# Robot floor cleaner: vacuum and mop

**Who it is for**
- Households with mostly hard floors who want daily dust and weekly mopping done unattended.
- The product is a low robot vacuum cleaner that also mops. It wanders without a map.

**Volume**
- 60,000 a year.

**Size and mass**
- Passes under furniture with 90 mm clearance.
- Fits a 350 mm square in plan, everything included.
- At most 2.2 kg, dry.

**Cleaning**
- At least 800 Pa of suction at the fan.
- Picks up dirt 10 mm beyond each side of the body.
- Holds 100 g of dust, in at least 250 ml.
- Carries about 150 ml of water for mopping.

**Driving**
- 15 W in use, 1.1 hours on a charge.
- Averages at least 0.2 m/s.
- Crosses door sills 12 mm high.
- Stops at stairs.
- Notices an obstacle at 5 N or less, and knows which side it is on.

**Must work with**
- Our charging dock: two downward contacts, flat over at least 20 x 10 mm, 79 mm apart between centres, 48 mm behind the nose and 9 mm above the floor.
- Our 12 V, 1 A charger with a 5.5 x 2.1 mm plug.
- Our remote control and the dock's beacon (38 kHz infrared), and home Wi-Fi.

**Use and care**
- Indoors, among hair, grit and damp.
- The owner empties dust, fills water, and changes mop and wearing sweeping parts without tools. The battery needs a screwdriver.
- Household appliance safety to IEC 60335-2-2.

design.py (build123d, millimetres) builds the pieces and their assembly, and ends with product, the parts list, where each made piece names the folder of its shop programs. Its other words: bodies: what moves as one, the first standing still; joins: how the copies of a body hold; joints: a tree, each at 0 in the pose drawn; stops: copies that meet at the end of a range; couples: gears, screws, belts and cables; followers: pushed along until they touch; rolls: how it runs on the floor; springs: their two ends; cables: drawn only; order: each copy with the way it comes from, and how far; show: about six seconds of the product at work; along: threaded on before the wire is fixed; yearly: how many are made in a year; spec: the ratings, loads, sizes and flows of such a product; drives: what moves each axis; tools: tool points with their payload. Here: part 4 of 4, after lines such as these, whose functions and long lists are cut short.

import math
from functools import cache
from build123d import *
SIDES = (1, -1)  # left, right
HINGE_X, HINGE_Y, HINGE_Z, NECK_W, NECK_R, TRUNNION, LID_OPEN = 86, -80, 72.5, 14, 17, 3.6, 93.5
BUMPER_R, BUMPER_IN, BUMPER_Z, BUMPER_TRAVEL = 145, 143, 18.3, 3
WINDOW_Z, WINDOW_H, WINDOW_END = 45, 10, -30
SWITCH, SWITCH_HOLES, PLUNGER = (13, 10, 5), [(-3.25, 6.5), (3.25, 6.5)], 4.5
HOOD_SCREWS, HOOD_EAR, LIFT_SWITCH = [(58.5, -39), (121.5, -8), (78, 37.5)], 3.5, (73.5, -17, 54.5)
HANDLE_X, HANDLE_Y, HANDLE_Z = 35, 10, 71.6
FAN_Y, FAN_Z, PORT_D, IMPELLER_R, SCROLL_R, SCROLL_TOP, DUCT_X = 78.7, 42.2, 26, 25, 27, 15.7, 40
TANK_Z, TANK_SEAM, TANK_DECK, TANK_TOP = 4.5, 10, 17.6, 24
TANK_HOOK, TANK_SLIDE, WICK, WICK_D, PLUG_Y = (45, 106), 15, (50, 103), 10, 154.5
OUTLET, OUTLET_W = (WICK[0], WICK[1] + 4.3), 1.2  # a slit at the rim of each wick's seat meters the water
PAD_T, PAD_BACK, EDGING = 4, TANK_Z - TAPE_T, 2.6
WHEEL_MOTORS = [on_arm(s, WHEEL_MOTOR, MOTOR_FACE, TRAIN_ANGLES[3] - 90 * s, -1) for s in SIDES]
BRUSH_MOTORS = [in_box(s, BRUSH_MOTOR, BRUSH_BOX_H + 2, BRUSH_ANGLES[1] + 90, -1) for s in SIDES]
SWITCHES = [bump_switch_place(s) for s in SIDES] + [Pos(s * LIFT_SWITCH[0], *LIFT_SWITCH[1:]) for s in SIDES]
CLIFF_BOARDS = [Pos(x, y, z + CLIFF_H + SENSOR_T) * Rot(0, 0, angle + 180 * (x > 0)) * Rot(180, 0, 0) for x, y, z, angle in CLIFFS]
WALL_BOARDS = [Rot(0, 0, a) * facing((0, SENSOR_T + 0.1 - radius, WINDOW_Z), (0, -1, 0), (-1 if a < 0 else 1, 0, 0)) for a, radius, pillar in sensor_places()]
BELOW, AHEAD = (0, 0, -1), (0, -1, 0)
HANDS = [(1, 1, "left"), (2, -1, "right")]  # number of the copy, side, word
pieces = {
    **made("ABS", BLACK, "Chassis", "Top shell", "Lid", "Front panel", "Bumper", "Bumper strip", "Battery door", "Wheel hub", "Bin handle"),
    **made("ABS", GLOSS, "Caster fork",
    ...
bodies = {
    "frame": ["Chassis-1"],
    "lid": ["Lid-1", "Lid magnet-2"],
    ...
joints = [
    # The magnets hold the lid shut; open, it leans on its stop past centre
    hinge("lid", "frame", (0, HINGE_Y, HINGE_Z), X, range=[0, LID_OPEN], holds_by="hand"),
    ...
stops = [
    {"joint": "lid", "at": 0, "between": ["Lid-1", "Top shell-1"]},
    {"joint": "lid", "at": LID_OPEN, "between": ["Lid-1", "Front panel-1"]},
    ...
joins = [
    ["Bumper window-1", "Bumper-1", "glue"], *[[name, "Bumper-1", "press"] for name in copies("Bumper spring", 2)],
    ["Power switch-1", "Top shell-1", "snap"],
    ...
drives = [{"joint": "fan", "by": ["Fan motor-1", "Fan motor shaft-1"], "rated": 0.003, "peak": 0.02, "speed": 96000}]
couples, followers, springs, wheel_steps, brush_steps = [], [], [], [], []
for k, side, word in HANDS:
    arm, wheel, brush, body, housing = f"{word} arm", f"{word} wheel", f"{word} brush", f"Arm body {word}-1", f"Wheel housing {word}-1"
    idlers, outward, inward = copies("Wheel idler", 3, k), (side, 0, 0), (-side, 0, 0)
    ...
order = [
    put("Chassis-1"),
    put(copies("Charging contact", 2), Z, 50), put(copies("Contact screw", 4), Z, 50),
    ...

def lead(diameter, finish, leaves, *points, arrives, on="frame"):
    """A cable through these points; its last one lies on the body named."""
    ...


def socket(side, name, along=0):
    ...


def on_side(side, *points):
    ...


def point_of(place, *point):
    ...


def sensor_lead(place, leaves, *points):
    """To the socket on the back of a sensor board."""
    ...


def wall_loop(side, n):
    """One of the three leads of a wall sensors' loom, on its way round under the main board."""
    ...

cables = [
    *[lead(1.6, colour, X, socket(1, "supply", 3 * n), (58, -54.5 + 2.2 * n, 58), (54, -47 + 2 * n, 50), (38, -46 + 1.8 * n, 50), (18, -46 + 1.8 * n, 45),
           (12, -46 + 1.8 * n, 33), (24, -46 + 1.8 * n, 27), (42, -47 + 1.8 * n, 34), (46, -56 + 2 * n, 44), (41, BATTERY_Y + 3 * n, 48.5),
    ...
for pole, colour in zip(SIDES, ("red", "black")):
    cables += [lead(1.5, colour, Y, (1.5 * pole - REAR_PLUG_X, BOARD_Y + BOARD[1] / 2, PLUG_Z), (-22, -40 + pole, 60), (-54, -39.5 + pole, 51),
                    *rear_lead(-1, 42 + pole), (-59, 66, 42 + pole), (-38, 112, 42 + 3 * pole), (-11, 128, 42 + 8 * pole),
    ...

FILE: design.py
for k, side, word in HANDS:
    out, motor_place, brush_place = (side, 0, 0), WHEEL_MOTORS[k - 1], BRUSH_MOTORS[k - 1]
    near, middle, far = (WALL_BOARDS[3 * k - 3 + n] for n in range(3))
    terminals = sorted((point_of(brush_place, 0, pole * 12, -22) for pole in SIDES), key=lambda p: abs(p[0]))
    cables += [
        *[lead(1.6, colour, out, socket(side, "wheel", 2 + n),
               *on_side(side, (68, -67.5 + n, 57.5), (86, -65.5 + n, 49), (104, -64 + n, 56.5), (116, -58.5 + n, 65.5 - n)),
               point_of(motor_place, side * n, -10.4, -34.3),
               arrives=Plane(motor_place).y_dir, on=f"{word} arm") for n, colour in ((1, "red"), (-1, "blue"))],
        lead(1.4, "white", out, socket(side, "wheel", -4), *on_side(side, (59, -70, 64), (63, -54, 63), (63, -34, 58), (61.4, -4, 56), (67.5, 3, 56.5)),
             (side * LIFT_SWITCH[0], LIFT_SWITCH[1] + SWITCH[1] + 2.5, LIFT_SWITCH[2] + SWITCH[2] / 2), arrives=AHEAD),
        lead(1.2, "red", out, socket(side, "brush", 1), *on_side(side, (56, -81, 64), (53, -78, 61.5)), terminals[0], arrives=BELOW),
        lead(1.2, "black", out, socket(side, "brush", -1), *on_side(side, (66, -86.5, 61.3)), terminals[1], arrives=BELOW),
        lead(1.4, "white", out, socket(side, "floor", -1), *on_side(side, (54, -95, 58.5), (49, -98, 51), (44, -99, 42), (42.5, -102.5, 32.5)),
             point_of(SWITCHES[k - 1], 0, SWITCH[1] + 2.5, SWITCH[2] / 2), arrives=-Plane(SWITCHES[k - 1]).y_dir),
        sensor_lead(CLIFF_BOARDS[k], out, socket(side, "floor", 1), *on_side(side, (70, -95, 57), (90, -85, 41), (111, -73, 39), (119, -57, 29))),
        sensor_lead(near, out, *wall_loop(side, -1), *on_side(side, (56.5, -116, 44.4), (56, -119.5, WINDOW_Z))),
        sensor_lead(middle, out, *wall_loop(side, 0),
                    *on_side(side, (66.5, -114.5, 48), (80, -102, 48), (92, -87, 47), (101, -79.5, 46), (103, -82.5, WINDOW_Z))),
        sensor_lead(far, out, *wall_loop(side, 1),
                    *on_side(side, (66.5, -114.5, 50), (80, -102, 53), (97, -84, 62), (104, -62, 68), (112, -30, 67), (124, -17, 61), (129, -20, 49))),
    ]


def cleaning(start, end, roll, **moves):
    sweep = round(720 * end)
    return {"move": {"roll": roll, "left brush": -sweep, "right brush": sweep, "fan": 4 * sweep, **moves}, "seconds": round(end - start, 1), "steady": True}


product = {
    "name": "Robot vacuum cleaner with mop",
    "yearly": 60000,
    "pieces": pieces, "bodies": bodies, "joins": joins, "joints": joints, "stops": stops, "couples": couples, "followers": followers,
    "springs": springs, "drives": drives, "cables": cables, "order": order,
    "rolls": {"along": AHEAD, "wheels": [["left wheel", "Tyre-1"], ["right wheel", "Tyre-2"], ["caster roller", "Caster tyre-1"]]},
    "tools": [{"on": "Dust bin-1", "at": (0, HANDLE_Y, FAN_Z), "payload_kg": 0.1}, {"on": "Tank bottom-1", "at": (0, WICK[1], TANK_SEAM), "payload_kg": 0.15}],
    "show": [
        cleaning(0, 0.5, 60, caster=180),
        cleaning(0.5, 2.5, 500),
        cleaning(2.5, 2.7, 500 + BUMPER_TRAVEL, bumper=BUMPER_TRAVEL),
        cleaning(2.7, 3.7, 350, bumper=0, caster=0),
        {"move": {"lid": LID_OPEN}, "seconds": 0.9},
        {"move": {"bin handle": 90}, "seconds": 0.5},
        {"move": {"bin": 70}, "seconds": 0.9},
    ],
    "spec": {"size": [290, 315, 78], "grams": 1850, "volts": 7.4, "watts": 15, "run_hours": 1.1,
             "flows": [{"of": "water", "bar": 0.002, "in": (0, PLUG_Y, TANK_TOP - 5), "out": (*OUTLET, PAD_BACK + 3.9), "bore": 1}]},
}
